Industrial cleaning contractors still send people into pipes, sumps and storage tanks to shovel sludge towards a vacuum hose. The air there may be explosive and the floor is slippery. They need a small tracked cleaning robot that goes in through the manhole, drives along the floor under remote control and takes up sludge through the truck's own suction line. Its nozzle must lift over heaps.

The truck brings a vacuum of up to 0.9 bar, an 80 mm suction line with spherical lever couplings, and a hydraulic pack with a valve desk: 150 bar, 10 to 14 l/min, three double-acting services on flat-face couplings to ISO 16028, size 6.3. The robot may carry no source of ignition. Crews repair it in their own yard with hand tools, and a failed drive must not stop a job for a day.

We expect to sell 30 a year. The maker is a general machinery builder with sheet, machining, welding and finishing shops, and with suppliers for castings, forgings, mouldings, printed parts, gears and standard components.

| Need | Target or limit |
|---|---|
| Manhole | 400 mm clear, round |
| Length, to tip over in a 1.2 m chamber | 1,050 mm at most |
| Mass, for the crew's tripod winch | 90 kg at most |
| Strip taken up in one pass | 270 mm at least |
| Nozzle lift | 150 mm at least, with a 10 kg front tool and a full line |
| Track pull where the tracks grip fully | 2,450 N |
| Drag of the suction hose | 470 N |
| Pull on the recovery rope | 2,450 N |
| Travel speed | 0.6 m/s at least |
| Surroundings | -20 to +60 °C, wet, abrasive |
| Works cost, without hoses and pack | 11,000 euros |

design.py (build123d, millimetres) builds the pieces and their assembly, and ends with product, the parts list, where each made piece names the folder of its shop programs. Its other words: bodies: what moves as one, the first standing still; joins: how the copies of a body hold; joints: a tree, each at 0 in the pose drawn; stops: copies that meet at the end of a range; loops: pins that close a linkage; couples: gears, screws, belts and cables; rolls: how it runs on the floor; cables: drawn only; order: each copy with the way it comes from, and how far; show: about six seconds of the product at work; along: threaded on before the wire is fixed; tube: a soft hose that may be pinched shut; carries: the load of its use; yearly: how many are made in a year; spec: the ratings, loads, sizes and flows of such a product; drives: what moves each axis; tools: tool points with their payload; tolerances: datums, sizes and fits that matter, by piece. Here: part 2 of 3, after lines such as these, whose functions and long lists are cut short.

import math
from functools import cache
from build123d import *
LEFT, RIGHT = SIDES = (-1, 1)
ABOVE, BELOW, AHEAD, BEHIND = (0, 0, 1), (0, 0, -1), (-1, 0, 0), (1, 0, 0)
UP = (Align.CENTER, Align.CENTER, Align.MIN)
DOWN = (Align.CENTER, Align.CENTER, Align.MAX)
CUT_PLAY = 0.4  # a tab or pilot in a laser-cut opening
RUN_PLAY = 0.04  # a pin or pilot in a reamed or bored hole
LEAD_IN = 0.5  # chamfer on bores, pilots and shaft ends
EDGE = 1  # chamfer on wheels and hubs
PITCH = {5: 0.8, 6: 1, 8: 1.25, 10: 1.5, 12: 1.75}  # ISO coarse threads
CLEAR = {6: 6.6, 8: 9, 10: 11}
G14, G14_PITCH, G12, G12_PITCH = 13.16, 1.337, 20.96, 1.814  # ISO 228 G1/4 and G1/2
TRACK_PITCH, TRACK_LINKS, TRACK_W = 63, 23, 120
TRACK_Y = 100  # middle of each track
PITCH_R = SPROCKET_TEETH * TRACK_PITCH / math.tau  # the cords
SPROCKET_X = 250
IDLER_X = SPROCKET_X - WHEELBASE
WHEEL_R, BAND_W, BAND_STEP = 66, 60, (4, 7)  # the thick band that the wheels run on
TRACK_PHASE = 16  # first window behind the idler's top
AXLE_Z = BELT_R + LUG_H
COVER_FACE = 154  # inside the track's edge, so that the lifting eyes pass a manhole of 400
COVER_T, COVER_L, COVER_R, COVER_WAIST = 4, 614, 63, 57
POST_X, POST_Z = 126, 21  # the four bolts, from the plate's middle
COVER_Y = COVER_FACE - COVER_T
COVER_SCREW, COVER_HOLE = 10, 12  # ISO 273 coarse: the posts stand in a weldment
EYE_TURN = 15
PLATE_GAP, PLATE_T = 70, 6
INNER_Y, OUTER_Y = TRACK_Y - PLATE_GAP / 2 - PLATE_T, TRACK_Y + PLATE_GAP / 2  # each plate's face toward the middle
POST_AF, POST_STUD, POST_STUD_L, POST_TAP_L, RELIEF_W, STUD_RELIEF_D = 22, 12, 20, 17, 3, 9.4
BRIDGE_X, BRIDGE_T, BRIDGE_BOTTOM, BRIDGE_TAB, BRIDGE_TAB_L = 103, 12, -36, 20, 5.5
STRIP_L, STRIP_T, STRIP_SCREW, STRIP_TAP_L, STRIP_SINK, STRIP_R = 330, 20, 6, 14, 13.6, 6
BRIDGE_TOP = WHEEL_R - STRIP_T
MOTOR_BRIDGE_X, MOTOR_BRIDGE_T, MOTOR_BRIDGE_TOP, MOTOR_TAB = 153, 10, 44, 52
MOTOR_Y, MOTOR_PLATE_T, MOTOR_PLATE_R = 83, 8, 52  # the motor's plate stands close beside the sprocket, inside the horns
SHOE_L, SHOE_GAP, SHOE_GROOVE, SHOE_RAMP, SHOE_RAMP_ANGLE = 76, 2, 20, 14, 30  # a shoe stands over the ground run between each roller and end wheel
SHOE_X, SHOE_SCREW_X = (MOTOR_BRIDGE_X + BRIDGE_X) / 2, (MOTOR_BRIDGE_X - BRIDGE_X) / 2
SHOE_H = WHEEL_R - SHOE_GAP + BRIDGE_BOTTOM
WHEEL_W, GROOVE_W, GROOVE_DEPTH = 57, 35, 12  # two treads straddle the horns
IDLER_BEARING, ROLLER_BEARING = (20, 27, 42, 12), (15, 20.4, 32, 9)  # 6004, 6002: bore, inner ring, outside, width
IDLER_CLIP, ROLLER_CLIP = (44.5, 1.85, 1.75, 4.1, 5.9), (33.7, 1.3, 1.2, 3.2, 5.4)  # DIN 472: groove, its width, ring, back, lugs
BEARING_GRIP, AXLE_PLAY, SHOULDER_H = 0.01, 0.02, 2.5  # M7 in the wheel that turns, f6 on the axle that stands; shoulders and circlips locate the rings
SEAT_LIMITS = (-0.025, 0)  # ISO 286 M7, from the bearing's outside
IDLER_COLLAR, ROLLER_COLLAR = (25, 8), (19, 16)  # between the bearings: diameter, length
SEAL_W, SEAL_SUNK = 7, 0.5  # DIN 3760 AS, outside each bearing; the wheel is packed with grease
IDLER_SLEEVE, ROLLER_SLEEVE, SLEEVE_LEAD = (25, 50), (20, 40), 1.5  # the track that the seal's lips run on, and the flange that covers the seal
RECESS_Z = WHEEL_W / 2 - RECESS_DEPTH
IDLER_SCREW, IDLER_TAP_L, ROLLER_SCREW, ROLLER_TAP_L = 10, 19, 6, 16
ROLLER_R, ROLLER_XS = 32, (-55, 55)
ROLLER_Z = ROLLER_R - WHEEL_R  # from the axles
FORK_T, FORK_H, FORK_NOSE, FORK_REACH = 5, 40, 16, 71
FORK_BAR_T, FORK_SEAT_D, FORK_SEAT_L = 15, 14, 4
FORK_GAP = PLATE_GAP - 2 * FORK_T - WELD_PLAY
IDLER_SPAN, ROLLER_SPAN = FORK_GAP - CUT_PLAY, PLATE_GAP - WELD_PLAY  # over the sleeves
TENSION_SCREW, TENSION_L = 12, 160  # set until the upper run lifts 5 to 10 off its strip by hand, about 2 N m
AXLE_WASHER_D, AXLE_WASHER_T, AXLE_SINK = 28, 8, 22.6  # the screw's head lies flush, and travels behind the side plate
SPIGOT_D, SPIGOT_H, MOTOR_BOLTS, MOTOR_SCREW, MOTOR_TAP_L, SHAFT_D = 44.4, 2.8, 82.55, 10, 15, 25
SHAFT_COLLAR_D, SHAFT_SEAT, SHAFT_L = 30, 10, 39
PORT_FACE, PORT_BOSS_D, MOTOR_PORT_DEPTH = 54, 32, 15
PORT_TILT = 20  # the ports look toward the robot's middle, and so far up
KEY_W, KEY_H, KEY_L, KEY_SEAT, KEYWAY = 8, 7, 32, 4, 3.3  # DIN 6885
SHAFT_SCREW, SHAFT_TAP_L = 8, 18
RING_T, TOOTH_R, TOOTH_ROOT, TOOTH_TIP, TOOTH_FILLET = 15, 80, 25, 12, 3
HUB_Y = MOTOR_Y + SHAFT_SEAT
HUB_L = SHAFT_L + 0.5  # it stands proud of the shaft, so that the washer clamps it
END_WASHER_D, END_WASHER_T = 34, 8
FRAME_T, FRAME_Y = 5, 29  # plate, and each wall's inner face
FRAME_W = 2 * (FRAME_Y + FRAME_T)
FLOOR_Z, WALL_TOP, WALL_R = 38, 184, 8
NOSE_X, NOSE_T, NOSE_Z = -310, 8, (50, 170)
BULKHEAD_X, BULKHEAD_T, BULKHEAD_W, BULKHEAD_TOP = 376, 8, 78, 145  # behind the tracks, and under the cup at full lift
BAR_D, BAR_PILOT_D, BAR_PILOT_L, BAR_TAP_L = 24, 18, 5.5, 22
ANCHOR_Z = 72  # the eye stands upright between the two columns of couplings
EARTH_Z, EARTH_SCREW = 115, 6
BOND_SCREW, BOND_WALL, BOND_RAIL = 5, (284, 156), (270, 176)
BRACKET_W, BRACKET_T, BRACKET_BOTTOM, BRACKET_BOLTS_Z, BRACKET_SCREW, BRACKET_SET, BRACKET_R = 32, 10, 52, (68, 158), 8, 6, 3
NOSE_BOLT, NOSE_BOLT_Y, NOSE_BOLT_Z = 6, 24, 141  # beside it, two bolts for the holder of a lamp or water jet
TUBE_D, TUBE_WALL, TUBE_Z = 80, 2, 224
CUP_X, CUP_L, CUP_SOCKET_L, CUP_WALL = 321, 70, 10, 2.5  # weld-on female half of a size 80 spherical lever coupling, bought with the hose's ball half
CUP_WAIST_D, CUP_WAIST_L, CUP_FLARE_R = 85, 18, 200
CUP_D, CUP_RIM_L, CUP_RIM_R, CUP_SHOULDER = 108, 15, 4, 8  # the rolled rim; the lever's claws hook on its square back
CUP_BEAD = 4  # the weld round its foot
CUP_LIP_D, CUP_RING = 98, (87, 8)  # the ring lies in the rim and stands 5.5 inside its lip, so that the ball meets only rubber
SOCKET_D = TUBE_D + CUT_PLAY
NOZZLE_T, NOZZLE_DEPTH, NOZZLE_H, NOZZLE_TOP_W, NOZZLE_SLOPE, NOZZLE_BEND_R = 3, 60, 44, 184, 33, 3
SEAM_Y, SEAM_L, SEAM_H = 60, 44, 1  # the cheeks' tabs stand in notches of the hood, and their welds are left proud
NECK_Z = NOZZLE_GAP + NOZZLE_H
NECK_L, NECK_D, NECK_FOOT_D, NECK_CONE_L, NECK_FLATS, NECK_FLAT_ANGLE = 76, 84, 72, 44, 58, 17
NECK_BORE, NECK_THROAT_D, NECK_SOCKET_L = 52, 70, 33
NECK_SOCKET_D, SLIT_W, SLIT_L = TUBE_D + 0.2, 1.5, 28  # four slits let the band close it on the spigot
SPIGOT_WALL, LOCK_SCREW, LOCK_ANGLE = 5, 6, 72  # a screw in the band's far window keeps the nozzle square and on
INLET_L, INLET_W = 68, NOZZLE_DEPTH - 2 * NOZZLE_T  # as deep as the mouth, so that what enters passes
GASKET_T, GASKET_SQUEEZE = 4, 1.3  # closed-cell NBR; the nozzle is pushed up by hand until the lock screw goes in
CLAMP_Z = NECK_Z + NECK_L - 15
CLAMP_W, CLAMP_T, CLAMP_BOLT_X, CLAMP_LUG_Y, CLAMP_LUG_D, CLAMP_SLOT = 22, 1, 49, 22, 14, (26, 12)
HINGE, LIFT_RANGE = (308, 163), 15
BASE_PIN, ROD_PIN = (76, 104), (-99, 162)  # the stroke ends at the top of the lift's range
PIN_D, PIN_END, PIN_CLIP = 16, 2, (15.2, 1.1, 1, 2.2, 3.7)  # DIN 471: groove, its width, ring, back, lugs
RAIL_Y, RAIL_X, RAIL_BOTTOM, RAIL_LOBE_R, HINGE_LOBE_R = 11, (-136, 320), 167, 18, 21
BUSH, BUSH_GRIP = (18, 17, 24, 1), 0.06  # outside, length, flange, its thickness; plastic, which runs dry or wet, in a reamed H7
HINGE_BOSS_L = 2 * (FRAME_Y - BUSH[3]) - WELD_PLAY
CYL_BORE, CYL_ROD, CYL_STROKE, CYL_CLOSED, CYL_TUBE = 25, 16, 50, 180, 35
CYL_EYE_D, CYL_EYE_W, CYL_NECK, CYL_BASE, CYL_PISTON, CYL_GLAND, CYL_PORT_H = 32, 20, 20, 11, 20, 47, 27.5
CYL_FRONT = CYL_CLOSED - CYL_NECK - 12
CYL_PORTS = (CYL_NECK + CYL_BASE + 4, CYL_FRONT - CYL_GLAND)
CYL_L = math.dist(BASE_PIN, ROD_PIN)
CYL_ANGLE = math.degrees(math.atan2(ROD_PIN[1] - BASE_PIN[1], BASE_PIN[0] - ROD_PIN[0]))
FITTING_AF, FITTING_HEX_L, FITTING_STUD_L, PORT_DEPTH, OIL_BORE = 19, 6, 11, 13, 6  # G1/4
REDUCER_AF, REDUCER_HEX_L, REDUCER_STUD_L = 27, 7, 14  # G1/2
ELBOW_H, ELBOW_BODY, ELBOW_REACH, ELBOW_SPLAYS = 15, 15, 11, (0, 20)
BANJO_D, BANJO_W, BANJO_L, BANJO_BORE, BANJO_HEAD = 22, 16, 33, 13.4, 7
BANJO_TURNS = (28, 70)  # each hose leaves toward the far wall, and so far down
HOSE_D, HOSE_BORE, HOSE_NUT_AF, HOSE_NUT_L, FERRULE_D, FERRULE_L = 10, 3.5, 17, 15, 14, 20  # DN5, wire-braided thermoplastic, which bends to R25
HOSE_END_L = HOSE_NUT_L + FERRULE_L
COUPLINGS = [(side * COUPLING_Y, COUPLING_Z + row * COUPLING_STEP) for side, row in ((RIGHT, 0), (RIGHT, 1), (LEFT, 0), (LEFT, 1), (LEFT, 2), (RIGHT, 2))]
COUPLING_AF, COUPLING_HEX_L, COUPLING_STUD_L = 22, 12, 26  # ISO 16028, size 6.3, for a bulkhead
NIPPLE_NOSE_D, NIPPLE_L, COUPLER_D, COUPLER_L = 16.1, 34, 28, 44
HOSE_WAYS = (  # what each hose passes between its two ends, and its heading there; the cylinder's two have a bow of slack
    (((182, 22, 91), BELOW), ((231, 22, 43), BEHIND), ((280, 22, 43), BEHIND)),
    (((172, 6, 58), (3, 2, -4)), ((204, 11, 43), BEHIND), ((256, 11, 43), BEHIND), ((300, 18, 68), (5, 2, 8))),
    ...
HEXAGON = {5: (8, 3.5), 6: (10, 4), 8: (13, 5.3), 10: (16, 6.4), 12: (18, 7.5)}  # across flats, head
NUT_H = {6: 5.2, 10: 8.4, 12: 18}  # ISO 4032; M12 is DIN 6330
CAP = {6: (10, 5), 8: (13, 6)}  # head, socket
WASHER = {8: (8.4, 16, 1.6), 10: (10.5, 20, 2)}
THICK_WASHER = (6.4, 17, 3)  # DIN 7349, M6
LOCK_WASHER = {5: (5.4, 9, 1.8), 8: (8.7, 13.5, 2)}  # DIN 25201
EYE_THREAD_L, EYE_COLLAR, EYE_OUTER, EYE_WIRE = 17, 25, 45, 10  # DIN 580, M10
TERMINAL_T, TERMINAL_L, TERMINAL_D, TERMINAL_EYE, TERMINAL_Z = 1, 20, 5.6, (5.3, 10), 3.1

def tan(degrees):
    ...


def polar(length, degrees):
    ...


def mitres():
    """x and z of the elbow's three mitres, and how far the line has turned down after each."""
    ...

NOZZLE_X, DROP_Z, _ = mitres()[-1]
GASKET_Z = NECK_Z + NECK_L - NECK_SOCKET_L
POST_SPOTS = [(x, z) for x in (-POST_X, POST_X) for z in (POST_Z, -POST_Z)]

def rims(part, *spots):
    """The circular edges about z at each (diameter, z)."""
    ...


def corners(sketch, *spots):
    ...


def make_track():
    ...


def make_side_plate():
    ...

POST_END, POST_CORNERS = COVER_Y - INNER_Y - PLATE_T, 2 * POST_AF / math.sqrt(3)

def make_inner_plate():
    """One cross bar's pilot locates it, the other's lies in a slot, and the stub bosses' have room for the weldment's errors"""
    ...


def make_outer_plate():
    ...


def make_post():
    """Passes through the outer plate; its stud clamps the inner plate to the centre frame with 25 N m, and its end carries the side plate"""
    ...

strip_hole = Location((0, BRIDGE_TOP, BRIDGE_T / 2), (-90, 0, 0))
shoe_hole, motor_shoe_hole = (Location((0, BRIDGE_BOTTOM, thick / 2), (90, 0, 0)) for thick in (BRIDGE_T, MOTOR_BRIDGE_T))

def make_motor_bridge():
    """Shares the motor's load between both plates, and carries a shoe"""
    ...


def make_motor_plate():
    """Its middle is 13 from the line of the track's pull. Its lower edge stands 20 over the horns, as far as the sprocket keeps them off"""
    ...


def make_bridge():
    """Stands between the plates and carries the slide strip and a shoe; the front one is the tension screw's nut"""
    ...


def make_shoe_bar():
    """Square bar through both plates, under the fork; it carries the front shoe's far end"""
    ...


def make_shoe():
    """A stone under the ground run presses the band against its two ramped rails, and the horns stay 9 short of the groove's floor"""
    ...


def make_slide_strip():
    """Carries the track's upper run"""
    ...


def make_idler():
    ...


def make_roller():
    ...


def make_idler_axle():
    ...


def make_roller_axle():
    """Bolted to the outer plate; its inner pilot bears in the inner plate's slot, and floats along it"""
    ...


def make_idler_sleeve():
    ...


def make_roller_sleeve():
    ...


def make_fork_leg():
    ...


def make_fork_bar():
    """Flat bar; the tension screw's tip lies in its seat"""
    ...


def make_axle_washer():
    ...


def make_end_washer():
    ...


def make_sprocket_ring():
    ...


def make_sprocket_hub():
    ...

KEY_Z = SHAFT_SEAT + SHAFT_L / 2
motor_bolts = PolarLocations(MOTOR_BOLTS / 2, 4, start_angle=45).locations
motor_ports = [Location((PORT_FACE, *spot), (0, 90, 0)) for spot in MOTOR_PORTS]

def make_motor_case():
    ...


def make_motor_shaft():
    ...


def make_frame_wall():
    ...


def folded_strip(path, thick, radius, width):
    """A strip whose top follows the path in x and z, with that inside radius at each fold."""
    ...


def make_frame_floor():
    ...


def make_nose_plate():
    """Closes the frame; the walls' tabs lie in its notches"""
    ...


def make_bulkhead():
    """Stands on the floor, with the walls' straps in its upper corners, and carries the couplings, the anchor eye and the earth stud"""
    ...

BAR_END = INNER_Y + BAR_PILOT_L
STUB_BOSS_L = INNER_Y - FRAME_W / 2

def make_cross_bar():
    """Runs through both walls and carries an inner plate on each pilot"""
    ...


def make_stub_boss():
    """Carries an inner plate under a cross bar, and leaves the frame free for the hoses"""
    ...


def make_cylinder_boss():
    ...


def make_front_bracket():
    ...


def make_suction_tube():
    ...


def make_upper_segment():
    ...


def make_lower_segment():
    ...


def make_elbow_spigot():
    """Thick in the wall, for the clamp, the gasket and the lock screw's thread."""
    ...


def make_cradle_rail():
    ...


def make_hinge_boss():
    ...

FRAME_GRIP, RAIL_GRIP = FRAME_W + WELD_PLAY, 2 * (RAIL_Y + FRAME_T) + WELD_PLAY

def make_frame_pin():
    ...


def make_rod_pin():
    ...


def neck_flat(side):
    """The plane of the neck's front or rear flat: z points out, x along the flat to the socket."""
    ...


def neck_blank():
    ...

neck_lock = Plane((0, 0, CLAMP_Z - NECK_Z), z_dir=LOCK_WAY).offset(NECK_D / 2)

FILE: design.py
@cache
def make_nozzle_neck():
    """Goes from the round socket to the nozzle's depth."""
    blank = neck_blank()
    with BuildPart() as neck:
        add(blank)
        with BuildSketch():
            SlotOverall(INLET_L, INLET_W, rotation=90)
        extrude(amount=NECK_L, mode=Mode.SUBTRACT)
        for side in SIDES:
            split(bisect_by=neck_flat(side), keep=Keep.BOTTOM)
        with Locations(*[Location((0, 0, NECK_L), turn) for turn in (0, 90)]):
            Box(2 * NECK_D, SLIT_W, SLIT_L, align=DOWN, mode=Mode.SUBTRACT)
        with Locations(neck_lock):
            Hole(CLEAR[LOCK_SCREW] / 2, SPIGOT_WALL)
    return neck.part


HOOD_DROP = NOZZLE_H - polar(NOZZLE_T, NOZZLE_SLOPE).X  # of its top face; the underside ends at the mouth
HOOD_HALF = NOZZLE_TOP_W / 2 + HOOD_DROP / tan(NOZZLE_SLOPE)


def hood_openings():
    with BuildSketch() as openings:
        SlotOverall(INLET_L, INLET_W)
        with GridLocations(2 * SEAM_Y, NOZZLE_DEPTH, 2, 2):
            Rectangle(SEAM_L + CUT_PLAY, 2 * NOZZLE_T + CUT_PLAY)
    return openings.sketch


@cache
def make_nozzle_hood():
    path = [(-HOOD_HALF, -HOOD_DROP), (-NOZZLE_TOP_W / 2, 0), (NOZZLE_TOP_W / 2, 0), (HOOD_HALF, -HOOD_DROP)]
    strip, openings = folded_strip(path, NOZZLE_T, NOZZLE_BEND_R, NOZZLE_DEPTH), hood_openings()
    with BuildPart() as hood:
        add(strip)
        extrude(openings, amount=-NOZZLE_T, mode=Mode.SUBTRACT)
    return hood.part


@cache
def make_nozzle_cheek():
    top, foot = NOZZLE_TOP_W / 2 - NOZZLE_T * tan(NOZZLE_SLOPE / 2), HOOD_HALF - polar(NOZZLE_T, NOZZLE_SLOPE).Y
    with BuildPart() as cheek:
        with BuildSketch() as outline:
            Polygon((-foot, -NOZZLE_H), (foot, -NOZZLE_H), (top, -NOZZLE_T), (-top, -NOZZLE_T), align=None)
            fillet(outline.vertices().group_by(Axis.Y)[-1], NOZZLE_BEND_R)
            fillet(outline.vertices().group_by(Axis.Y)[0], LEAD_IN)
            with Locations(*[(s * SEAM_Y, -NOZZLE_T) for s in SIDES]):
                RectangleRounded(SEAM_L, 2 * (NOZZLE_T + SEAM_H), SEAM_H)
        extrude(amount=NOZZLE_T)
    return cheek.part


@cache
def make_nozzle_gasket():
    with BuildPart() as gasket:
        Cylinder(TUBE_D / 2, GASKET_T, align=UP)
        Hole(NECK_THROAT_D / 2)
    return gasket.part


# ---------------------------------------------------------------- bought parts

CUP_RIM_Z = CUP_L - CUP_RIM_L
CUP_RING_Z = CUP_RIM_Z + CUP_WALL + CUP_RING[1] / 2


@cache
def make_hose_cup():
    waist, neck, rim, socket = CUP_WAIST_D / 2, CUP_D / 2 - CUP_SHOULDER, CUP_D / 2, SOCKET_D / 2
    bore, seat, groove = TUBE_D / 2 - TUBE_WALL, CUP_RIM_Z + CUP_WALL, CUP_RING[0] / 2 + CUP_RING[1]
    with BuildPart() as cup:
        with BuildSketch(Plane.XZ) as section:
            with BuildLine():
                Polyline((neck, CUP_RIM_Z), (rim, CUP_RIM_Z), (rim, CUP_L), (CUP_LIP_D / 2, CUP_L), (CUP_LIP_D / 2, CUP_L - CUP_WALL), (groove, CUP_L - 2 * CUP_WALL), (groove, seat),
                         (neck - CUP_WALL, seat), (bore, CUP_WAIST_L), (bore, CUP_SOCKET_L), (socket, CUP_SOCKET_L), (socket, 0), (waist - EDGE, 0))
                ThreePointArc((waist - EDGE, 0), (waist + EDGE / 2, CUP_BEAD / 2), (waist, CUP_BEAD))
                Line((waist, CUP_BEAD), (waist, CUP_WAIST_L))
                RadiusArc((waist, CUP_WAIST_L), (neck, CUP_RIM_Z), CUP_FLARE_R)
            make_face()
            fillet(corners(section, (rim, CUP_L)), CUP_RIM_R)
            fillet(corners(section, (rim, CUP_RIM_Z), (neck, CUP_RIM_Z)), EDGE)
        revolve(axis=Axis.Z)
    return cup.part


@cache
def make_band_clamp():
    """Hinge-bolt clamp: the band's ends loop round two trunnions, and the far one is tapped."""
    outer = NECK_D / 2 + CLAMP_T
    with BuildPart() as clamp:
        with BuildSketch():
            Circle(outer)
            for s in SIDES:
                lug = Vector(-CLAMP_BOLT_X, s * CLAMP_LUG_Y)
                away = math.degrees(math.atan2(lug.Y, lug.X)) - s * math.degrees(math.acos((outer - CLAMP_LUG_D / 2) / lug.length))
                with Locations(lug):
                    Circle(CLAMP_LUG_D / 2)
                Polygon(*[(p.X, p.Y) for p in (Vector(), polar(outer, away), lug + polar(CLAMP_LUG_D / 2, away), lug)[::s]], align=None)
            Circle(NECK_D / 2, mode=Mode.SUBTRACT)
        extrude(amount=CLAMP_W / 2, both=True)
        Box(NECK_D, CLAMP_LUG_Y / 2, CLAMP_W, align=(Align.MAX, Align.CENTER, Align.CENTER), mode=Mode.SUBTRACT)
        with BuildSketch(Plane.XZ):
            with Locations((CLAMP_SLOT[1] / 2, 0)):
                SlotOverall(*CLAMP_SLOT)
            with Locations((-CLAMP_SLOT[0], 0)):
                SlotOverall(CLAMP_SLOT[0] - 2 * EDGE, CLAMP_SLOT[1])
        extrude(amount=NECK_D, both=True, mode=Mode.SUBTRACT)
        with Locations(Location((-CLAMP_BOLT_X, 0, 0), (90, 0, 0))):
            Cylinder(CLEAR[8] / 2, NECK_D, align=UP, mode=Mode.SUBTRACT)
            Cylinder(8 / 2, NECK_D, align=DOWN, mode=Mode.SUBTRACT)
            with Locations((0, 0, CLAMP_HEAD_Y)):
                Cylinder(CAP[8][0] / 2 + EDGE / 2, NECK_D, align=UP, mode=Mode.SUBTRACT)
    return clamp.part


CLAMP_HEAD_Y = CLAMP_LUG_Y + CLAMP_LUG_D / 2 - EDGE


def cylinder_eye(x, way):
    with BuildPart() as eye:
        with BuildSketch(Plane.XZ):
            with Locations((x, 0)):
                Circle(CYL_EYE_D / 2)
                with Locations((way * CYL_NECK / 2, 0)):
                    Rectangle(CYL_NECK, 0.8 * CYL_EYE_D)
                Circle(PIN_D / 2 + RUN_PLAY / 2, mode=Mode.SUBTRACT)
        extrude(amount=CYL_EYE_W / 2, both=True)
    return eye.part


@cache
def make_cylinder_barrel():
    eye = cylinder_eye(0, 1)
    with BuildPart() as barrel:
        with Locations(Location((CYL_NECK, 0, 0), (0, 90, 0))):
            Cylinder(CYL_TUBE / 2, CYL_FRONT - CYL_NECK, align=UP)
        chamfer(barrel.edges().filter_by(GeomType.CIRCLE), 2 * EDGE)
        with Locations(*[(x, 0, CYL_PORT_H) for x in CYL_PORTS]):
            Cylinder(G14 / 2 + 4, CYL_PORT_H, align=DOWN)
            Cylinder(G14 / 2, PORT_DEPTH, align=DOWN, mode=Mode.SUBTRACT)
            Cylinder(OIL_BORE / 2, CYL_PORT_H, align=DOWN, mode=Mode.SUBTRACT)
        with Locations(Location((CYL_NECK + CYL_BASE, 0, 0), (0, 90, 0))):
            Cylinder(CYL_BORE / 2, CYL_PISTON + CYL_STROKE, align=UP, mode=Mode.SUBTRACT)
            Cylinder(CYL_ROD / 2 + RUN_PLAY, CYL_CLOSED, align=UP, mode=Mode.SUBTRACT)
        add(eye)
    return barrel.part


@cache
def make_cylinder_rod():
    eye = cylinder_eye(CYL_CLOSED, -1)
    with BuildPart() as rod:
        with Locations(Location((CYL_NECK + CYL_BASE, 0, 0), (0, 90, 0))):
            Cylinder(CYL_BORE / 2 - RUN_PLAY, CYL_PISTON, align=UP)
            Cylinder(CYL_ROD / 2, CYL_CLOSED - 2 * CYL_NECK - CYL_BASE, align=UP)
        add(eye)
    return rod.part


@cache
def hexagon(across, height):
    """A head or nut from z = 0 up, with its corners turned off."""
    corner = across / math.sqrt(3) + 0.01
    drop = (corner - across / 2) * tan(30)
    with BuildPart() as head:
        with BuildSketch():
            RegularPolygon(across / 2, 6, major_radius=False)
        extrude(amount=height)
        with BuildSketch(Plane.XZ):
            Polygon((0, 0), (across / 2 - 0.01, 0), (corner, drop), (corner, height - drop), (across / 2 - 0.01, height), (0, height), align=None)
        revolve(axis=Axis.Z, mode=Mode.INTERSECT)
    return head.part


@cache
def make_port_reducer():
    """Brings a motor's port down to G1/4"""
    head = hexagon(REDUCER_AF, REDUCER_HEX_L)
    with BuildPart() as reducer:
        add(head)
        Cylinder(G12 / 2, REDUCER_STUD_L, align=DOWN)
        with Locations((0, 0, REDUCER_HEX_L)):
            CounterBoreHole(OIL_BORE / 2, G14 / 2, PORT_DEPTH)
    return reducer.part


@cache
def make_banjo_end():
    """An eye with a seal in each face and an oil groove in its bore, and a crimped ferrule"""
    with BuildPart() as end:
        Cylinder(BANJO_D / 2, BANJO_W, align=UP)
        chamfer(end.edges().filter_by(GeomType.CIRCLE), LEAD_IN)
        with Locations(Location((BANJO_L, 0, BANJO_W / 2), (0, 90, 0))):
            Cylinder(HOSE_D / 2, BANJO_L, align=DOWN)
            Cylinder(FERRULE_D / 2, FERRULE_L, align=DOWN)
            Hole(HOSE_D / 2, FERRULE_L - EDGE)
            Hole(HOSE_BORE / 2, BANJO_L)
        with Locations((0, 0, BANJO_W / 2)):
            Cylinder((BANJO_BORE + BANJO_D) / 4, OIL_BORE, mode=Mode.SUBTRACT)
        Hole(BANJO_BORE / 2)
    return end.part


@cache
def make_banjo_bolt():
    """Hollow, with a cross hole in the eye's groove"""
    head, length = hexagon(FITTING_AF, BANJO_HEAD), BANJO_W + FITTING_STUD_L
    with BuildPart() as bolt:
        Cylinder(G14 / 2, length, align=DOWN)
        chamfer(rims(bolt, (G14, -length)), 0.6)
        add(head)
        with Locations((0, 0, -BANJO_W / 4)):
            Cylinder(OIL_BORE / 2, length, align=DOWN, mode=Mode.SUBTRACT)
        with Locations(Location((0, 0, -BANJO_W / 2), (0, 90, 0))):
            Cylinder(HOSE_BORE / 2, BANJO_D, mode=Mode.SUBTRACT)
    return bolt.part


def coupling_body():
    """The hexagon bears on the bulkhead; the stud passes through it, and takes the lock nut and a hose's nut."""
    head = hexagon(COUPLING_AF, COUPLING_HEX_L)
    with BuildPart() as body:
        Cylinder(G14 / 2, COUPLING_STUD_L, align=DOWN)
        add(head)
        Hole(OIL_BORE / 2)
    return body.part


@cache
def make_coupling():
    """Flat-face nipple to ISO 16028, size 6.3"""
    body = coupling_body()
    with BuildPart() as nipple:
        with Locations((0, 0, COUPLING_HEX_L)):
            Cylinder(NIPPLE_NOSE_D / 2, NIPPLE_L - COUPLING_HEX_L, align=UP)
        chamfer(rims(nipple, (NIPPLE_NOSE_D, NIPPLE_L)), LEAD_IN)
        add(body)
        with Locations(Pos(0, 0, NIPPLE_L - 8)):
            Torus(NIPPLE_NOSE_D / 2 + 0.5, 1.6, mode=Mode.SUBTRACT)  # for the coupler's balls
    return nipple.part


@cache
def make_coupler():
    """Flat-face coupler to ISO 16028, size 6.3"""
    body = coupling_body()
    with BuildPart() as coupler:
        with Locations((0, 0, COUPLING_HEX_L)):
            Cylinder(COUPLER_D / 2, COUPLER_L - COUPLING_HEX_L, align=UP)
        chamfer(coupler.edges().filter_by(GeomType.CIRCLE), EDGE)
        add(body)
        with Locations((0, 0, COUPLER_L)):
            Hole(NIPPLE_NOSE_D / 2, LEAD_IN)
    return coupler.part


@cache
def make_coupling_nut():
    head = hexagon(FITTING_AF, FITTING_HEX_L)
    with BuildPart() as nut:
        add(head)
        Hole(G14 / 2)
    return nut.part


@cache
def make_port_elbow():
    head = hexagon(FITTING_AF, FITTING_HEX_L)
    with BuildPart() as elbow:
        add(head)
        Cylinder(G14 / 2, FITTING_STUD_L, align=DOWN)
        Cylinder(ELBOW_BODY / 2, ELBOW_H + ELBOW_BODY / 2, align=UP)
        with Locations(Location((0, 0, ELBOW_H), (0, 90, 0))):
            Cylinder(G14 / 2, ELBOW_REACH + FITTING_STUD_L + EDGE, align=UP)
            Cylinder(OIL_BORE / 2, HOSE_END_L, align=UP, mode=Mode.SUBTRACT)
        with Locations((0, 0, ELBOW_H + OIL_BORE / 2 + LEAD_IN)):
            Cylinder(OIL_BORE / 2 + 0.2, 2 * HOSE_END_L, align=DOWN, mode=Mode.SUBTRACT)
    return elbow.part


@cache
def make_hose_end():
    """Swivel nut and crimped ferrule; it seals on the fitting's 60 degree cone"""
    head = hexagon(HOSE_NUT_AF, HOSE_NUT_L)
    with BuildPart() as end:
        add(head)
        Cylinder(FERRULE_D / 2, HOSE_END_L, align=UP)
        Cylinder(G14 / 2, FITTING_STUD_L, align=UP, mode=Mode.SUBTRACT)
        Hole(HOSE_BORE / 2)
        with Locations((0, 0, HOSE_END_L)):
            Hole(HOSE_D / 2, FERRULE_L - EDGE)
    return end.part


@cache
def make_bearing_inner(size):
    with BuildPart() as ring:
        Cylinder(size[1] / 2, size[3], align=UP)
        Hole(size[0] / 2)
        chamfer(rims(ring, (size[0], 0), (size[0], size[3])), 0.3)
    return ring.part


@cache
def make_bearing_outer(size):
    with BuildPart() as ring:
        Cylinder(size[2] / 2, size[3], align=UP)
        chamfer(ring.edges().filter_by(GeomType.CIRCLE), 0.3)
        Hole(size[1] / 2 + 0.3)
    return ring.part


@cache
def make_shaft_seal(bore, outside):
    """With a sprung lip and a dust lip; the labyrinth is at z = 0"""
    r, h = bore / 2, (outside - bore) / 2
    ring = [(0.93, 0), (1, 0.1), (1, 0.9), (0.93, 1), (0.76, 1), (0.72, 0.95), (0.72, 0.28)]
    lips = [(0.3, 0.28), (0.25, 0.42), (0.36, 0.6), (0.36, 0.88), (0.23, 0.95), (0, 0.72), (0.2, 0.2), (0, 0.1), (0, 0.04), (0.22, 0)]
    with BuildPart() as seal:
        with BuildSketch(Plane.XZ):
            Polygon(*[(r + a * h, b * SEAL_W) for a, b in ring], *[(r + a * SEAL_W, b * SEAL_W) for a, b in lips], align=None)
        revolve(axis=Axis.Z)
    return seal.part


@cache
def make_circlip(size, way):
    """In its groove. way: 1 on a shaft, -1 in a bore"""
    groove, _, thick, back, lug = size
    seat, eye = groove / 2, lug / 2
    with BuildPart() as clip:
        with BuildSketch():
            with Locations((0, way * 0.2 * back)):
                Circle(seat + way * 0.8 * back)
            if way > 0:
                Circle(seat, mode=Mode.SUBTRACT)
            else:
                add(Circle(seat, mode=Mode.PRIVATE) - Circle(seat - 0.8 * back, mode=Mode.PRIVATE).moved(Pos(0, -0.2 * back)), mode=Mode.REPLACE)
            with PolarLocations(seat + way * (eye + 0.05), 2, start_angle=-90 - math.degrees(lug / seat), angular_range=4 * math.degrees(lug / seat)):
                Circle(eye)
                Circle(eye / 2.4, mode=Mode.SUBTRACT)  # for the pliers
            Rectangle(lug, groove, align=(Align.CENTER, Align.MAX), mode=Mode.SUBTRACT)
        extrude(amount=thick)
    return clip.part


@cache
def make_bush():
    with BuildPart() as bush:
        Cylinder((BUSH[0] + BUSH_GRIP) / 2, BUSH[1] - BUSH[3], align=DOWN)
        Cylinder(BUSH[2] / 2, BUSH[3], align=UP)
        Hole(PIN_D / 2)
        chamfer(rims(bush, (BUSH[0] + BUSH_GRIP, BUSH[3] - BUSH[1]), (PIN_D, BUSH[3]), (PIN_D, BUSH[3] - BUSH[1])), 0.4)
    return bush.part


@cache
def make_key():
    with BuildPart() as key:
        with BuildSketch():
            SlotOverall(KEY_L, KEY_W)
        extrude(amount=KEY_H)
    return key.part


@cache
def make_cup_ring():
    with BuildPart() as ring:
        Torus(sum(CUP_RING) / 2, CUP_RING[1] / 2)
    return ring.part


@cache
def make_eye_bolt():
    with BuildPart() as bolt:
        Cylinder(COVER_SCREW / 2, EYE_THREAD_L, align=DOWN)
        chamfer(rims(bolt, (COVER_SCREW, -EYE_THREAD_L)), 0.9)
        Cylinder(EYE_COLLAR / 2, 3.6, align=UP)
        with Locations((0, 0, 3.6)):
            Cone(0.49 * EYE_COLLAR, 0.28 * EYE_WIRE, 4.4, align=UP)
        with Locations(Location((0, 0, EYE_OUTER / 2 + 0.1), (90, 0, 0))):
            Torus((EYE_OUTER - EYE_WIRE) / 2, EYE_WIRE / 2)
    return bolt.part


@cache
def make_terminal():
    with BuildPart() as terminal:
        with BuildSketch():
            Circle(TERMINAL_EYE[1] / 2)
            Rectangle(0.7 * TERMINAL_L, 0.8 * TERMINAL_D, align=(Align.MIN, Align.CENTER))
            Circle(TERMINAL_EYE[0] / 2, mode=Mode.SUBTRACT)
        extrude(amount=TERMINAL_T)
        with Locations(Location((TERMINAL_L, 0, TERMINAL_Z), (0, 90, 0))):
            Cylinder(TERMINAL_D / 2, 0.4 * TERMINAL_L, align=DOWN)
            Cylinder(TERMINAL_D / 2 - 0.8, 0.4 * TERMINAL_L, align=DOWN, mode=Mode.SUBTRACT)
    return terminal.part


@cache
def make_hex_bolt(d, length):
    head = hexagon(*HEXAGON[d])
    with BuildPart() as bolt:
        Cylinder(d / 2, length, align=DOWN)
        chamfer(rims(bolt, (d, -length)), 0.6)
        add(head)
    return bolt.part


@cache
def make_cap_screw(d, length):
    with BuildPart() as screw:
        Cylinder(d / 2, length, align=DOWN)
        Cylinder(CAP[d][0] / 2, d, align=UP)
        chamfer(rims(screw, (d, -length), (CAP[d][0], d)), 0.6)
        with BuildSketch(Plane.XY.offset(d)):
            RegularPolygon(CAP[d][1] / 2, 6, major_radius=False)
        extrude(amount=-0.55 * d, mode=Mode.SUBTRACT)
    return screw.part


@cache
def make_sunk_screw(d, length):
    with BuildPart() as screw:
        Cylinder(d / 2, length, align=DOWN)
        chamfer(rims(screw, (d, -length)), 0.6)
        Cone(d / 2, 1.12 * d, 0.62 * d, align=DOWN)
        with BuildSketch():
            RegularPolygon(d / 3, 6, major_radius=False)
        extrude(amount=-0.44 * d, mode=Mode.SUBTRACT)
    return screw.part


@cache
def make_nut(d):
    head = hexagon(HEXAGON[d][0], NUT_H[d])
    with BuildPart() as nut:
        add(head)
        Hole(d / 2)
    return nut.part


@cache
def make_washer(size):
    with BuildPart() as washer:
        Cylinder(size[1] / 2, size[2], align=UP)
        Hole(size[0] / 2)
    return washer.part


# ---------------------------------------------------------------- places


def outward(side, x, y, z):
    """At y from the middle on that side, with the piece's z pointing out."""
    return Pos(x, side * y, z) * Rot(-90 * side, 0, 0)


def inward(side, x, y, z):
    return Pos(x, side * y, z) * Rot(90 * side, 0, 0)


def upright(side, y, thick, x=0, z=0):
    """A flat piece along the robot, from y to y + thick on that side, with its own y up."""
    return Pos(x, side * (y + thick / 2) + thick / 2, z) * Rot(90, 0, 0)


def rearward(x, y=0, z=0):
    """The piece's z points to the rear, its y up."""
    return Plane((x, y, z), x_dir=(0, 1, 0), z_dir=(1, 0, 0)).location


def forward(x, y=0, z=0):
    return Plane((x, y, z), x_dir=(0, -1, 0), z_dir=(-1, 0, 0)).location


def along_line(x, z, turned):
    """A length of the suction line that starts there and runs forward, turned down so far."""
    return Plane((x, 0, z), x_dir=(-polar(1, turned).X, 0, -polar(1, turned).Y), z_dir=(0, 1, 0)).location


def unit(side):
    """Puts what is placed in the left track unit into the unit of that side."""
    return Rot(0, 0, 90 + 90 * side)


def sprocket(side, y):
    """On the motor's shaft, turned so that the teeth stand in the track's windows."""
    return unit(side) * Pos(SPROCKET_X, -y, AXLE_Z) * Rot(0, math.degrees(TRACK_PHASE / PITCH_R), 0) * Rot(90, 0, 0)


def sunk(screw, sink):
    """How far a countersunk head lies under the face."""
    return Pos(0, 0, 1.12 * screw - sink / 2)


IDLER_Y, FORK_Y = (OUTER_Y - FORK_T - span / 2 for span in (IDLER_SPAN, FORK_GAP))  # the axle's screw draws axle and fork to the outer plate
ROLLER_Y = OUTER_Y - ROLLER_SPAN / 2
units = [unit(s) for s in SIDES]
idlers = [u * outward(LEFT, IDLER_X, IDLER_Y, AXLE_Z) for u in units]
rollers = [u * outward(LEFT, x, ROLLER_Y, AXLE_Z + ROLLER_Z) for u in units for x in ROLLER_XS]
roller_ends = [p * Pos(0, 0, ROLLER_SPAN / 2 + PLATE_T) for p in rollers]
shoes = [u * Pos(s * SHOE_X, -TRACK_Y, AXLE_Z + BRIDGE_BOTTOM) * Rot(180, 0, 0) for u in units for s in SIDES]
motors = [u * outward(LEFT, SPROCKET_X, MOTOR_Y, AXLE_Z) * Rot(0, 0, 180 - PORT_TILT) for u in units]
cover_bolts = [outward(s, x, COVER_FACE, AXLE_Z + z) for s in SIDES for x, z in POST_SPOTS[1:]]
bracket_bolts = [forward(NOSE_X - NOSE_T - BRACKET_T, 0, z) for z in BRACKET_BOLTS_Z]
cylinder = Pos(BASE_PIN[0], 0, BASE_PIN[1]) * Rot(0, 180 + CYL_ANGLE, 0)
elbows = [cylinder * Pos(x, 0, CYL_PORT_H) * Rot(0, 0, 180 - splay) for x, splay in zip(CYL_PORTS, ELBOW_SPLAYS)]
reducers = [m * port for m in motors for port in motor_ports]
banjos = [r * Pos(0, 0, REDUCER_HEX_L) * Rot(0, 0, turn) for r, turn in zip(reducers, 2 * BANJO_TURNS)]
couplings = [rearward(BULKHEAD_X + BULKHEAD_T, *spot) for spot in COUPLINGS]
hose_ends = [c * Pos(0, 0, FITTING_STUD_L - COUPLING_STUD_L) * Rot(180, 0, 0) for c in couplings] + [e * Location((ELBOW_REACH + EDGE, 0, ELBOW_H), (0, 90, 0)) for e in elbows]
terminals = [inward(LEFT, BOND_WALL[0], FRAME_Y, BOND_WALL[1]) * Rot(0, 0, 180), outward(LEFT, BOND_RAIL[0], RAIL_Y + FRAME_T, BOND_RAIL[1]) * Rot(0, 0, 180)]
pins = [(HINGE, FRAME_GRIP), (BASE_PIN, FRAME_GRIP), (ROD_PIN, RAIL_GRIP)]


def both_ends(places, offset):
    return [p * Rot(turn, 0, 0) * Pos(0, 0, offset) for p in places for turn in (180, 0)]


if __name__ == "__main__":
    assembly = Compound(children=[
        *[upright(s, FRAME_Y, FRAME_T) * make_frame_wall() for s in SIDES],  # Frame wall
        Pos(0, 0, FLOOR_Z) * make_frame_floor(),  # Frame floor-1
        forward(NOSE_X) * make_nose_plate(),  # Nose plate-1
        rearward(BULKHEAD_X) * make_bulkhead(),  # Bulkhead-1
        *[outward(RIGHT, x, 0, AXLE_Z + POST_Z) * make_cross_bar() for x in (-POST_X, POST_X)],  # Cross bar
        *[outward(s, x, FRAME_W / 2, AXLE_Z - POST_Z) * make_stub_boss() for s in SIDES for x in (-POST_X, POST_X)],  # Stub boss
        *[outward(s, BASE_PIN[0], FRAME_Y, BASE_PIN[1]) * make_cylinder_boss() for s in SIDES],  # Cylinder boss
        forward(NOSE_X - NOSE_T) * make_front_bracket(),  # Front bracket-1
        *[b * make_washer(WASHER[BRACKET_SCREW]) for b in bracket_bolts],  # Bracket washer
        *[b * Pos(0, 0, WASHER[BRACKET_SCREW][2]) * make_hex_bolt(BRACKET_SCREW, 20) for b in bracket_bolts],  # Bracket bolt
        *[forward(NOSE_X - NOSE_T, s * NOSE_BOLT_Y, NOSE_BOLT_Z) * make_hex_bolt(NOSE_BOLT, 10) for s in SIDES],  # Nose bolt
        # track frames
        *[u * upright(LEFT, INNER_Y, PLATE_T, z=AXLE_Z) * make_inner_plate() for u in units],  # Inner plate
        *[u * upright(LEFT, OUTER_Y, PLATE_T, z=AXLE_Z) * make_outer_plate() for u in units],  # Outer plate
        *[u * rearward(x - BRIDGE_T / 2, -TRACK_Y, AXLE_Z) * make_bridge() for u in units for x in (-BRIDGE_X, BRIDGE_X)],  # Bridge
        *[u * rearward(MOTOR_BRIDGE_X - MOTOR_BRIDGE_T / 2, -TRACK_Y, AXLE_Z) * make_motor_bridge() for u in units],  # Motor bridge
        *[u * upright(LEFT, MOTOR_Y, MOTOR_PLATE_T, SPROCKET_X, AXLE_Z) * make_motor_plate() for u in units],  # Motor plate
        *[u * Pos(-MOTOR_BRIDGE_X, -TRACK_Y, AXLE_Z + BRIDGE_BOTTOM) * Rot(0, 0, 90) * make_shoe_bar() for u in units],  # Shoe bar
        *[outward(s, x, INNER_Y + PLATE_T, AXLE_Z + z) * make_post() for s in SIDES for x, z in POST_SPOTS],  # Post
        *[Pos(0, s * TRACK_Y, AXLE_Z + BRIDGE_TOP) * make_slide_strip() for s in SIDES],  # Slide strip
        *[Pos(x, s * TRACK_Y, AXLE_Z + WHEEL_R - GROOVE_DEPTH) * sunk(STRIP_SCREW, STRIP_SINK) * make_sunk_screw(STRIP_SCREW, 20) for s in SIDES for x in (-BRIDGE_X, BRIDGE_X)],  # Strip screw
        *[p * make_shoe() for p in shoes],  # Shoe
        *[p * Pos(s * SHOE_SCREW_X, 0, SHOE_H - SHOE_GROOVE) * sunk(STRIP_SCREW, STRIP_SINK) * make_sunk_screw(STRIP_SCREW, 20) for p in shoes for s in SIDES],  # Shoe screw
        *[upright(s, COVER_Y, COVER_T, z=AXLE_Z) * make_side_plate() for s in SIDES],  # Side plate
        *[b * make_washer(WASHER[COVER_SCREW]) for b in cover_bolts],  # Side washer
        *[b * Pos(0, 0, WASHER[COVER_SCREW][2]) * make_hex_bolt(COVER_SCREW, 20) for b in cover_bolts],  # Side bolt
        *[outward(s, -POST_X, COVER_FACE, AXLE_Z + POST_Z) * Rot(0, 0, 90 + s * EYE_TURN) * make_eye_bolt() for s in SIDES],  # Eye bolt
        *[u * Pos((SPROCKET_X + IDLER_X) / 2, -TRACK_Y, AXLE_Z) * make_track() for u in units],  # Track
        # drives
        *[m * make_motor_case() for m in motors],  # Motor case
        *[sprocket(s, MOTOR_Y) * make_motor_shaft() for s in SIDES],  # Motor shaft
        *[m * b * Pos(0, 0, MOTOR_PLATE_T) * make_hex_bolt(MOTOR_SCREW, 20) for m in motors for b in motor_bolts],  # Motor screw
        *[sprocket(s, MOTOR_Y + KEY_Z) * Location((SHAFT_D / 2 - KEY_SEAT, 0, 0), (0, 90, 0)) * make_key() for s in SIDES],  # Key
        *[sprocket(s, HUB_Y) * make_sprocket_hub() for s in SIDES],  # Sprocket hub

        *[sprocket(s, TRACK_Y - RING_T / 2) * make_sprocket_ring() for s in SIDES],  # Sprocket ring
        *[sprocket(s, HUB_Y + HUB_L) * make_end_washer() for s in SIDES],  # End washer
        *[sprocket(s, HUB_Y + HUB_L + END_WASHER_T) * make_washer(LOCK_WASHER[SHAFT_SCREW]) for s in SIDES],  # Shaft washer
        *[sprocket(s, HUB_Y + HUB_L + END_WASHER_T + LOCK_WASHER[SHAFT_SCREW][2]) * make_hex_bolt(SHAFT_SCREW, 25) for s in SIDES],  # Shaft bolt
        # idlers and tensioners
        *[p * make_idler() for p in idlers],  # Idler
        *[p * make_idler_axle() for p in idlers],  # Idler axle
        *[p * make_bearing_inner(IDLER_BEARING) for p in both_ends(idlers, IDLER_COLLAR[1] / 2)],  # Idler bearing inner
        *[p * make_bearing_outer(IDLER_BEARING) for p in both_ends(idlers, IDLER_COLLAR[1] / 2)],  # Idler bearing outer
        *[p * make_circlip(IDLER_CLIP, -1) for p in both_ends(idlers, IDLER_COLLAR[1] / 2 + IDLER_BEARING[3] + 0.05)],  # Idler circlip
        *[p * Rot(180, 0, 0) * make_shaft_seal(IDLER_SLEEVE[0], IDLER_BEARING[2]) for p in both_ends(idlers, RECESS_Z - SEAL_SUNK)],  # Idler seal
        *[p * Rot(180, 0, 0) * make_idler_sleeve() for p in both_ends(idlers, IDLER_SPAN / 2)],  # Idler sleeve
        *[u * upright(LEFT, y, FORK_T, IDLER_X, AXLE_Z) * make_fork_leg() for u in units for y in (FORK_Y - FORK_GAP / 2 - FORK_T, FORK_Y + FORK_GAP / 2)],  # Fork leg
        *[u * rearward(IDLER_X + FORK_REACH, -FORK_Y, AXLE_Z) * make_fork_bar() for u in units],  # Fork bar
        *[u * rearward(IDLER_X + FORK_REACH + FORK_BAR_T - FORK_SEAT_L + TENSION_L, -TRACK_Y, AXLE_Z) * make_hex_bolt(TENSION_SCREW, TENSION_L) for u in units],  # Tension screw
        *[u * rearward(BRIDGE_T / 2 - BRIDGE_X, -TRACK_Y, AXLE_Z) * make_nut(TENSION_SCREW) for u in units],  # Lock nut
        *[u * outward(LEFT, IDLER_X, OUTER_Y + PLATE_T, AXLE_Z) * make_axle_washer() for u in units],  # Axle washer
        *[u * outward(LEFT, IDLER_X, OUTER_Y + PLATE_T + AXLE_WASHER_T, AXLE_Z) * sunk(IDLER_SCREW, AXLE_SINK) * make_sunk_screw(IDLER_SCREW, 25) for u in units],  # Axle bolt
        # road rollers
        *[p * make_roller() for p in rollers],  # Roller
        *[p * make_roller_axle() for p in rollers],  # Roller axle
        *[p * make_bearing_inner(ROLLER_BEARING) for p in both_ends(rollers, ROLLER_COLLAR[1] / 2)],  # Roller bearing inner
        *[p * make_bearing_outer(ROLLER_BEARING) for p in both_ends(rollers, ROLLER_COLLAR[1] / 2)],  # Roller bearing outer
        *[p * make_circlip(ROLLER_CLIP, -1) for p in both_ends(rollers, ROLLER_COLLAR[1] / 2 + ROLLER_BEARING[3] + 0.05)],  # Roller circlip
        *[p * Rot(180, 0, 0) * make_shaft_seal(ROLLER_SLEEVE[0], ROLLER_BEARING[2]) for p in both_ends(rollers, RECESS_Z - SEAL_SUNK)],  # Roller seal
        *[p * Rot(180, 0, 0) * make_roller_sleeve() for p in both_ends(rollers, ROLLER_SPAN / 2)],  # Roller sleeve
        *[p * make_washer(THICK_WASHER) for p in roller_ends],  # Roller washer
        *[p * Pos(0, 0, THICK_WASHER[2]) * make_hex_bolt(ROLLER_SCREW, 16) for p in roller_ends],  # Roller bolt
        # suction line
        along_line(CUP_X + CUP_SOCKET_L, TUBE_Z, 0) * make_suction_tube(),  # Suction tube-1
        along_line(*mitres()[0]) * make_upper_segment(),  # Upper segment-1
        along_line(*mitres()[1]) * make_lower_segment(),  # Lower segment-1
        along_line(*mitres()[2]) * make_elbow_spigot(),  # Elbow spigot-1
        rearward(CUP_X, 0, TUBE_Z) * make_hose_cup(),  # Hose cup-1
        rearward(CUP_X + CUP_RING_Z, 0, TUBE_Z) * make_cup_ring(),  # Cup ring-1
        *[upright(s, RAIL_Y, FRAME_T) * make_cradle_rail() for s in SIDES],  # Cradle rail
        outward(RIGHT, HINGE[0], 0, HINGE[1]) * make_hinge_boss(),  # Hinge boss-1
        *[outward(s, HINGE[0], HINGE_BOSS_L / 2, HINGE[1]) * make_bush() for s in SIDES],  # Hinge bush
        Pos(NOZZLE_X, 0, NECK_Z) * make_nozzle_neck(),  # Nozzle neck-1
        Pos(NOZZLE_X, 0, NECK_Z) * Rot(0, 0, 90) * make_nozzle_hood(),  # Nozzle hood-1
        *[rearward(NOZZLE_X + s * (NOZZLE_DEPTH - NOZZLE_T) / 2 - NOZZLE_T / 2, 0, NECK_Z) * make_nozzle_cheek() for s in SIDES],  # Nozzle cheek
        Pos(NOZZLE_X, 0, GASKET_Z) * make_nozzle_gasket(),  # Nozzle gasket-1
        Pos(NOZZLE_X, 0, CLAMP_Z) * make_band_clamp(),  # Band clamp-1
        outward(LEFT, NOZZLE_X - CLAMP_BOLT_X, CLAMP_HEAD_Y, CLAMP_Z) * make_cap_screw(8, 65),  # Clamp bolt-1
        Pos(NOZZLE_X, 0, NECK_Z) * neck_lock.location * make_cap_screw(LOCK_SCREW, 8),  # Lock screw-1
        # lift
        cylinder * make_cylinder_barrel(),  # Cylinder barrel-1
        cylinder * Pos(CYL_L - CYL_CLOSED, 0, 0) * make_cylinder_rod(),  # Cylinder rod-1
        *[outward(RIGHT, x, 0, z) * make_frame_pin() for x, z in (HINGE, BASE_PIN)],  # Frame pin
        outward(RIGHT, ROD_PIN[0], 0, ROD_PIN[1]) * make_rod_pin(),  # Rod pin-1
        *[outward(s, x, grip / 2 + 0.05, z) * make_circlip(PIN_CLIP, 1) for (x, z), grip in pins for s in SIDES],  # Pin circlip
        # oil lines, anchor and earthing
        *[p * make_port_reducer() for p in reducers],  # Port reducer
        *[p * make_banjo_end() for p in banjos],  # Banjo end
        *[p * Pos(0, 0, BANJO_W) * make_banjo_bolt() for p in banjos],  # Banjo bolt
        *[e * make_port_elbow() for e in elbows],  # Port elbow
        *[p * make_hose_end() for p in hose_ends],  # Hose end
        *[c * make_coupling() for c in couplings[:-1]],  # Coupling
        couplings[-1] * make_coupler(),  # Coupler-1
        *[forward(BULKHEAD_X, *spot) * make_coupling_nut() for spot in COUPLINGS],  # Coupling nut
        rearward(BULKHEAD_X + BULKHEAD_T, 0, ANCHOR_Z) * Rot(0, 0, 90) * make_eye_bolt(),  # Anchor eye-1
        forward(BULKHEAD_X, 0, ANCHOR_Z) * make_nut(COVER_SCREW),  # Anchor nut-1
        forward(BULKHEAD_X, 0, EARTH_Z) * make_hex_bolt(EARTH_SCREW, 25),  # Earth stud-1
        *[rearward(BULKHEAD_X + BULKHEAD_T + k * NUT_H[EARTH_SCREW], 0, EARTH_Z) * make_nut(EARTH_SCREW) for k in (0, 1)],  # Earth nut
        *[t * make_terminal() for t in terminals],  # Bond terminal
        *[t * Pos(0, 0, TERMINAL_T) * make_washer(LOCK_WASHER[BOND_SCREW]) for t in terminals],  # Bond washer
        *[t * Pos(0, 0, TERMINAL_T + LOCK_WASHER[BOND_SCREW][2]) * make_hex_bolt(BOND_SCREW, 8) for t in terminals],  # Bond screw
    ])


# ---------------------------------------------------------------- product

STEEL = "stainless steel 316"
SIDE_NAMES = ("left", "right")
BAR, MOTOR_CC, OIL_FLOW = 150, 50, 5  # supply pressure, motor size, litres a minute to each motor
MOTOR_PEAK = round(0.85 * BAR * MOTOR_CC / (20 * math.pi))  # N m
RATED_PULL, RUBBER_PULL = 2450, 470
MOTOR_RATED = 92  # N m
CYL_PUSH = BAR / 10 * math.pi * CYL_BORE**2 / 4  # N
LIFT_ARM = (HINGE[0] - BASE_PIN[0]) * polar(1, CYL_ANGLE).Y + (HINGE[1] - BASE_PIN[1]) * polar(1, CYL_ANGLE).X


def copies(name, first=1, count=1):
    return [f"{name}-{k}" for k in range(first, first + count)]


def share(name, unit, count=1):
    """The copies that belong to one side or one wheel, counted from 0."""
    return copies(name, unit * count + 1, count)


def made(name, finish="brushed stainless steel", material=STEEL, **more):
    return {name: {"folder": name.lower().replace(" ", "_"), "material": material, "finish": finish, **more}}


def thread(male, d, pitch, start, end):
    return {"male": male, "d": d, "pitch": pitch, "from": list(start), "to": list(end)}


def axial(male, d, pitch, start, end):
    return thread(male, d, pitch, (0, 0, start), (0, 0, end))


def bridge_thread(hole):
    return thread(False, STRIP_SCREW, PITCH[STRIP_SCREW], point(hole), point(hole, -STRIP_TAP_L))


def wheel_seats(radius, bearing, collar):
    """The load runs round the outer rings, so their seats grip; each seal lies in the same bore."""
    r, lands = (bearing[2] - BEARING_GRIP) / 2, ((collar[1] + bearing[3]) / 2, RECESS_Z - SEAL_SUNK - SEAL_W / 2)
    band = [round(limit + BEARING_GRIP, 3) for limit in SEAT_LIMITS]
    return {"datums": [[r, 0, -lands[0]], [radius - GROOVE_DEPTH / 2, 0, -WHEEL_W / 2]], "features": [{"at": [r, 0, s * z], "size": band} for z in lands for s in SIDES]}


def bought(name, what, finish="stainless steel", material="stainless steel A4", **more):
    return {name: {"bought": what, "material": material, "finish": finish, **more}}


def put(names, way=None, travel=60, **more):
    return {"put": [names] if isinstance(names, str) else names, **({"from": list(way), "travel": travel} if way else {}), **more}


def group(name, *steps):
    return {"group": name, "steps": list(steps)}


def point(place, z=0, x=0):
    return list((place * Pos(x, 0, z)).position)


def heading(place, way=(0, 0, 1)):
    return list((place * Pos(way)).position - place.position)


def wheel_steps(kind, unit, side):
    """One bearing is pressed into the wheel, the axle slides in up to its collar, and the other bearing shuts it in; then grease, seals and sleeves."""
    out, back = (0, side, 0), (0, -side, 0)
    inner, outer, clips, seals, sleeves = (share(f"{kind} {part}", unit, 2) for part in ("bearing inner", "bearing outer", "circlip", "seal", "sleeve"))
    return group(f"{kind.lower()} {unit + 1}", put(share(kind, unit)), put([inner[0], outer[0]], back, 30), put(clips[0], back, 30),
                 put(share(f"{kind} axle", unit), out, 80), put([inner[1], outer[1]], out, 40), put(clips[1], out, 30), put(seals[0], back, 25), put(seals[1], out, 25),
                 put(sleeves[0], back, 30), put(sleeves[1], out, 30))


def track_unit(k, side):
    """Welded, fitted out and tensioned on the bench, where the motor's hoses are made up too."""
    out, back, name = (0, side, 0), (0, -side, 0), SIDE_NAMES[k]
    idler_end, motor_end = (side, 0, 0), (-side, 0, 0)
    wheels, legs = range(k * len(ROLLER_XS), (k + 1) * len(ROLLER_XS)), share("Fork leg", k, 2)
    washers, bolts = (share(part, k, len(ROLLER_XS)) for part in ("Roller washer", "Roller bolt"))
    return group(
        f"{name} unit",
        group(f"{name} motor seat", put(share("Motor bridge", k)), put(share("Motor plate", k), motor_end, 20)),
        put(share("Inner plate", k)), put(f"@{name} motor seat", out, 20), put(share("Bridge", k, 2) + share("Shoe bar", k), out, 20), put(share("Outer plate", k), out, 20),
        group(f"{name} tensioner", put(share("Tension screw", k)), put(share("Lock nut", k), idler_end, 100)),
        put(f"@{name} tensioner", motor_end, 90),
        *[step for w in wheels for step in (wheel_steps("Roller", w, side), put(f"@roller {w + 1}", BELOW, 60))],
        put(washers, out, 20), put(bolts, out, 25),
        group(f"{name} fork", put(share("Fork bar", k)), put(legs[0], back, 20), put(legs[1], out, 20)),
        put(f"@{name} fork", idler_end, 140),
        wheel_steps("Idler", k, side), put(f"@idler {k + 1}", idler_end, 110),
        put(share("Axle washer", k), out, 20), put(share("Axle bolt", k), out, 35),
        put(share("Slide strip", k), ABOVE, 40), put(share("Strip screw", k, 2), ABOVE, 35), put(share("Shoe", k, 2), BELOW, 40), put(share("Shoe screw", k, 4), BELOW, 45),
        put(share("Motor case", k) + share("Motor shaft", k), back, 60), put(share("Motor screw", k, 4), out, 30),
        *[put(share(part, k, 2), heading(reducers[2 * k]), 30) for part in ("Port reducer", "Banjo end", "Banjo bolt")],
        put(share("Key", k), heading(sprocket(side, 0), (1, 0, 0)), 12),
        group(f"{name} sprocket", put(share("Sprocket hub", k)), put(share("Sprocket ring", k), back, 20)),
        put(f"@{name} sprocket", out, 60), put(share("End washer", k), out, 20), put(share("Shaft washer", k), out, 20), put(share("Shaft bolt", k), out, 35),
        put(share("Track", k), in_place="wound"),  # an endless band, laid from the side over the sprocket, then over the slackened idler
    )


def to_bulkhead(k, side=0):
    """A hose's free end comes along the floor and up to its coupling; a motor's comes in by the window in the wall of that side."""
    x, y, z = point(hose_ends[k])
    off, low, beside, front = x - PORT_DEPTH, FLOOR_Z + HOSE_D + EDGE, HOSE_D + 2 * EDGE - FRAME_Y, HOSE_END_L + HOSE_D - SPROCKET_X
    window = {LEFT: [(SPROCKET_X, 0, AXLE_Z), (SPROCKET_X, -TRACK_Y, AXLE_Z)],
              RIGHT: [(SPROCKET_X, beside, low), (front, beside, low), (front, beside, AXLE_Z), (front, TRACK_Y, AXLE_Z)]}.get(side, [])
    spots = [Vector(p) for p in ((x, y, z), (off, y, z), (off, 0, z), (off, 0, low), (SPROCKET_X, 0, low), *window)]
    return put(share("Hose end", k), path=[list(b - a) for a, b in zip(spots, spots[1:])])


def closing_steps(k, side):
    out = (0, side, 0)
    return [put(share("Side plate", k), out, 30), put(share("Side washer", k, 3), out, 20), put(share("Side bolt", k, 3), out, 30), put(share("Eye bolt", k), out, 30)]


def hose(k):
    """From its port along the frame's floor, under the rear motor, to the back of its coupling."""
    if k < len(banjos):
        start, swung = (point(banjos[k], BANJO_W / 2, BANJO_L), heading(banjos[k], (1, 0, 0))), 0
    else:  # the near half of its bow swings with the cylinder, and straightens as the tube lifts
        start, swung = (point(hose_ends[k + len(elbows)], HOSE_END_L), heading(hose_ends[k + len(elbows)])), 3
    spots = [start, *HOSE_WAYS[k], (point(hose_ends[k], HOSE_END_L), BEHIND)]
    return {"d": HOSE_D, "finish": "black rubber", "through": [["barrel" if n < swung else "frame", spot, way] for n, (spot, way) in enumerate(spots)]}


def drive_to(distance):
    return {"roll": distance, **{f"{name} track": math.degrees(distance / PITCH_R) for name in SIDE_NAMES}}


MOTOR = "orbital hydraulic motor OMP 50, 50 cm3, square flange 4 x M10, spigot 44.4, keyed shaft 25, side ports 2 x G1/2, check valves, 175 bar"
CYLINDER = "hydraulic cylinder 25/16 x 50, stainless, bushed eye ends for 16 mm pins, 2 x G1/4, 280 bar"  # 150 bar against a shut rod side raises that to 254
BEARING = "ball bearing {}-2RS C3, stainless"
FRAME_FINISH, POLISHED = "dark grey steel", "polished stainless steel"
WHEELS = [("Idler", k, f"{SIDE_NAMES[k]} idler", k, idlers[k]) for k in (0, 1)] + [
    ("Roller", w, f"{SIDE_NAMES[w // len(ROLLER_XS)]} roller {w % len(ROLLER_XS) + 1}", w // len(ROLLER_XS), place) for w, place in enumerate(rollers)]

product = {
    "name": "Tracked suction crawler for pipes and tanks",
    "yearly": 30,
    "pieces": {
        **made("Frame wall", FRAME_FINISH), **made("Frame floor", FRAME_FINISH), **made("Nose plate", FRAME_FINISH), **made("Bulkhead", FRAME_FINISH),
        **made("Cross bar", FRAME_FINISH, threads=[axial(False, POST_STUD, PITCH[POST_STUD], s * BAR_END, s * (BAR_END - BAR_TAP_L)) for s in SIDES]),
        **made("Stub boss", FRAME_FINISH, threads=[axial(False, POST_STUD, PITCH[POST_STUD], STUB_BOSS_L + BAR_PILOT_L, -FRAME_T)]),
        **made("Cylinder boss", FRAME_FINISH), **made("Front bracket", "#2c2c30 paint"),
        **made("Inner plate", FRAME_FINISH), **made("Outer plate", FRAME_FINISH), **made("Motor plate", FRAME_FINISH), **made("Shoe bar", FRAME_FINISH), **made("Side plate"),
        **made("Bridge", FRAME_FINISH, threads=[axial(False, TENSION_SCREW, PITCH[TENSION_SCREW], BRIDGE_T, 0), bridge_thread(strip_hole), bridge_thread(shoe_hole)]),
        **made("Motor bridge", FRAME_FINISH, threads=[bridge_thread(motor_shoe_hole)]),
        **made("Post", threads=[axial(True, POST_STUD, PITCH[POST_STUD], -POST_STUD_L, -RELIEF_W), axial(False, COVER_SCREW, PITCH[COVER_SCREW], POST_END, POST_END - POST_TAP_L)]),
        **made("Slide strip", "black plastic", "HDPE, antistatic"), **made("Shoe", "black plastic", "HDPE, antistatic"),
        **made("Sprocket ring"), **made("Sprocket hub"), **made("End washer"),
        **made("Idler"), **made("Idler axle"), **made("Fork leg"), **made("Fork bar"), **made("Axle washer"), **made("Roller"), **made("Roller axle"),
        **made("Idler sleeve", "steel", "stainless steel 420"), **made("Roller sleeve", "steel", "stainless steel 420"),
        **made("Suction tube", POLISHED), **made("Upper segment", POLISHED), **made("Lower segment", POLISHED), **made("Elbow spigot", POLISHED),
        **made("Cradle rail"), **made("Hinge boss"), **made("Frame pin", "steel", "stainless steel 420"), **made("Rod pin", "steel", "stainless steel 420"),
        **made("Nozzle neck"), **made("Nozzle hood"), **made("Nozzle cheek"), **made("Nozzle gasket", "black foam", "foam"),
        **bought("Hose cup", "weld-on female half of a spherical lever coupling for 80 mm tube, stainless", POLISHED, STEEL, grams=560),
        **bought("Track", f"rubber track {TRACK_W} x {TRACK_PITCH} x {TRACK_LINKS}, antistatic, steel cords and cross bars", "#3b3334 rubber", "rubber NBR", grams=6200),
        **bought("Motor case", MOTOR, "black paint", "cast iron", grams=5300,
                 threads=[thread(False, MOTOR_SCREW, PITCH[MOTOR_SCREW], point(b), point(b, -MOTOR_TAP_L)) for b in motor_bolts]
                 + [thread(False, G12, G12_PITCH, point(p), point(p, -MOTOR_PORT_DEPTH)) for p in motor_ports]),
        **bought("Motor shaft", MOTOR, "steel", "hardened steel", grams=300, threads=[axial(False, SHAFT_SCREW, PITCH[SHAFT_SCREW], SHAFT_SEAT + SHAFT_L, SHAFT_SEAT + SHAFT_L - SHAFT_TAP_L)]),
        **bought("Cylinder barrel", CYLINDER, material=STEEL, grams=780, threads=[thread(False, G14, G14_PITCH, (x, 0, CYL_PORT_H), (x, 0, CYL_PORT_H - PORT_DEPTH)) for x in CYL_PORTS]),
        **bought("Cylinder rod", CYLINDER, "chrome", "stainless steel, hard chromed", grams=370),
        **bought("Port reducer", "hydraulic reducer G1/2 with captive seal x G1/4 female, 315 bar", grams=55,
                 threads=[axial(True, G12, G12_PITCH, 0, -REDUCER_STUD_L), axial(False, G14, G14_PITCH, REDUCER_HEX_L, REDUCER_HEX_L - PORT_DEPTH)]),
        **bought("Banjo end", "crimped banjo for hydraulic hose DN5, for a G1/4 bolt, with two captive seals, 250 bar", grams=42),
        **bought("Banjo bolt", "hydraulic banjo bolt G1/4, 250 bar", grams=40, threads=[axial(True, G14, G14_PITCH, -BANJO_W - FITTING_STUD_L, -BANJO_W + 3 * EDGE)]),
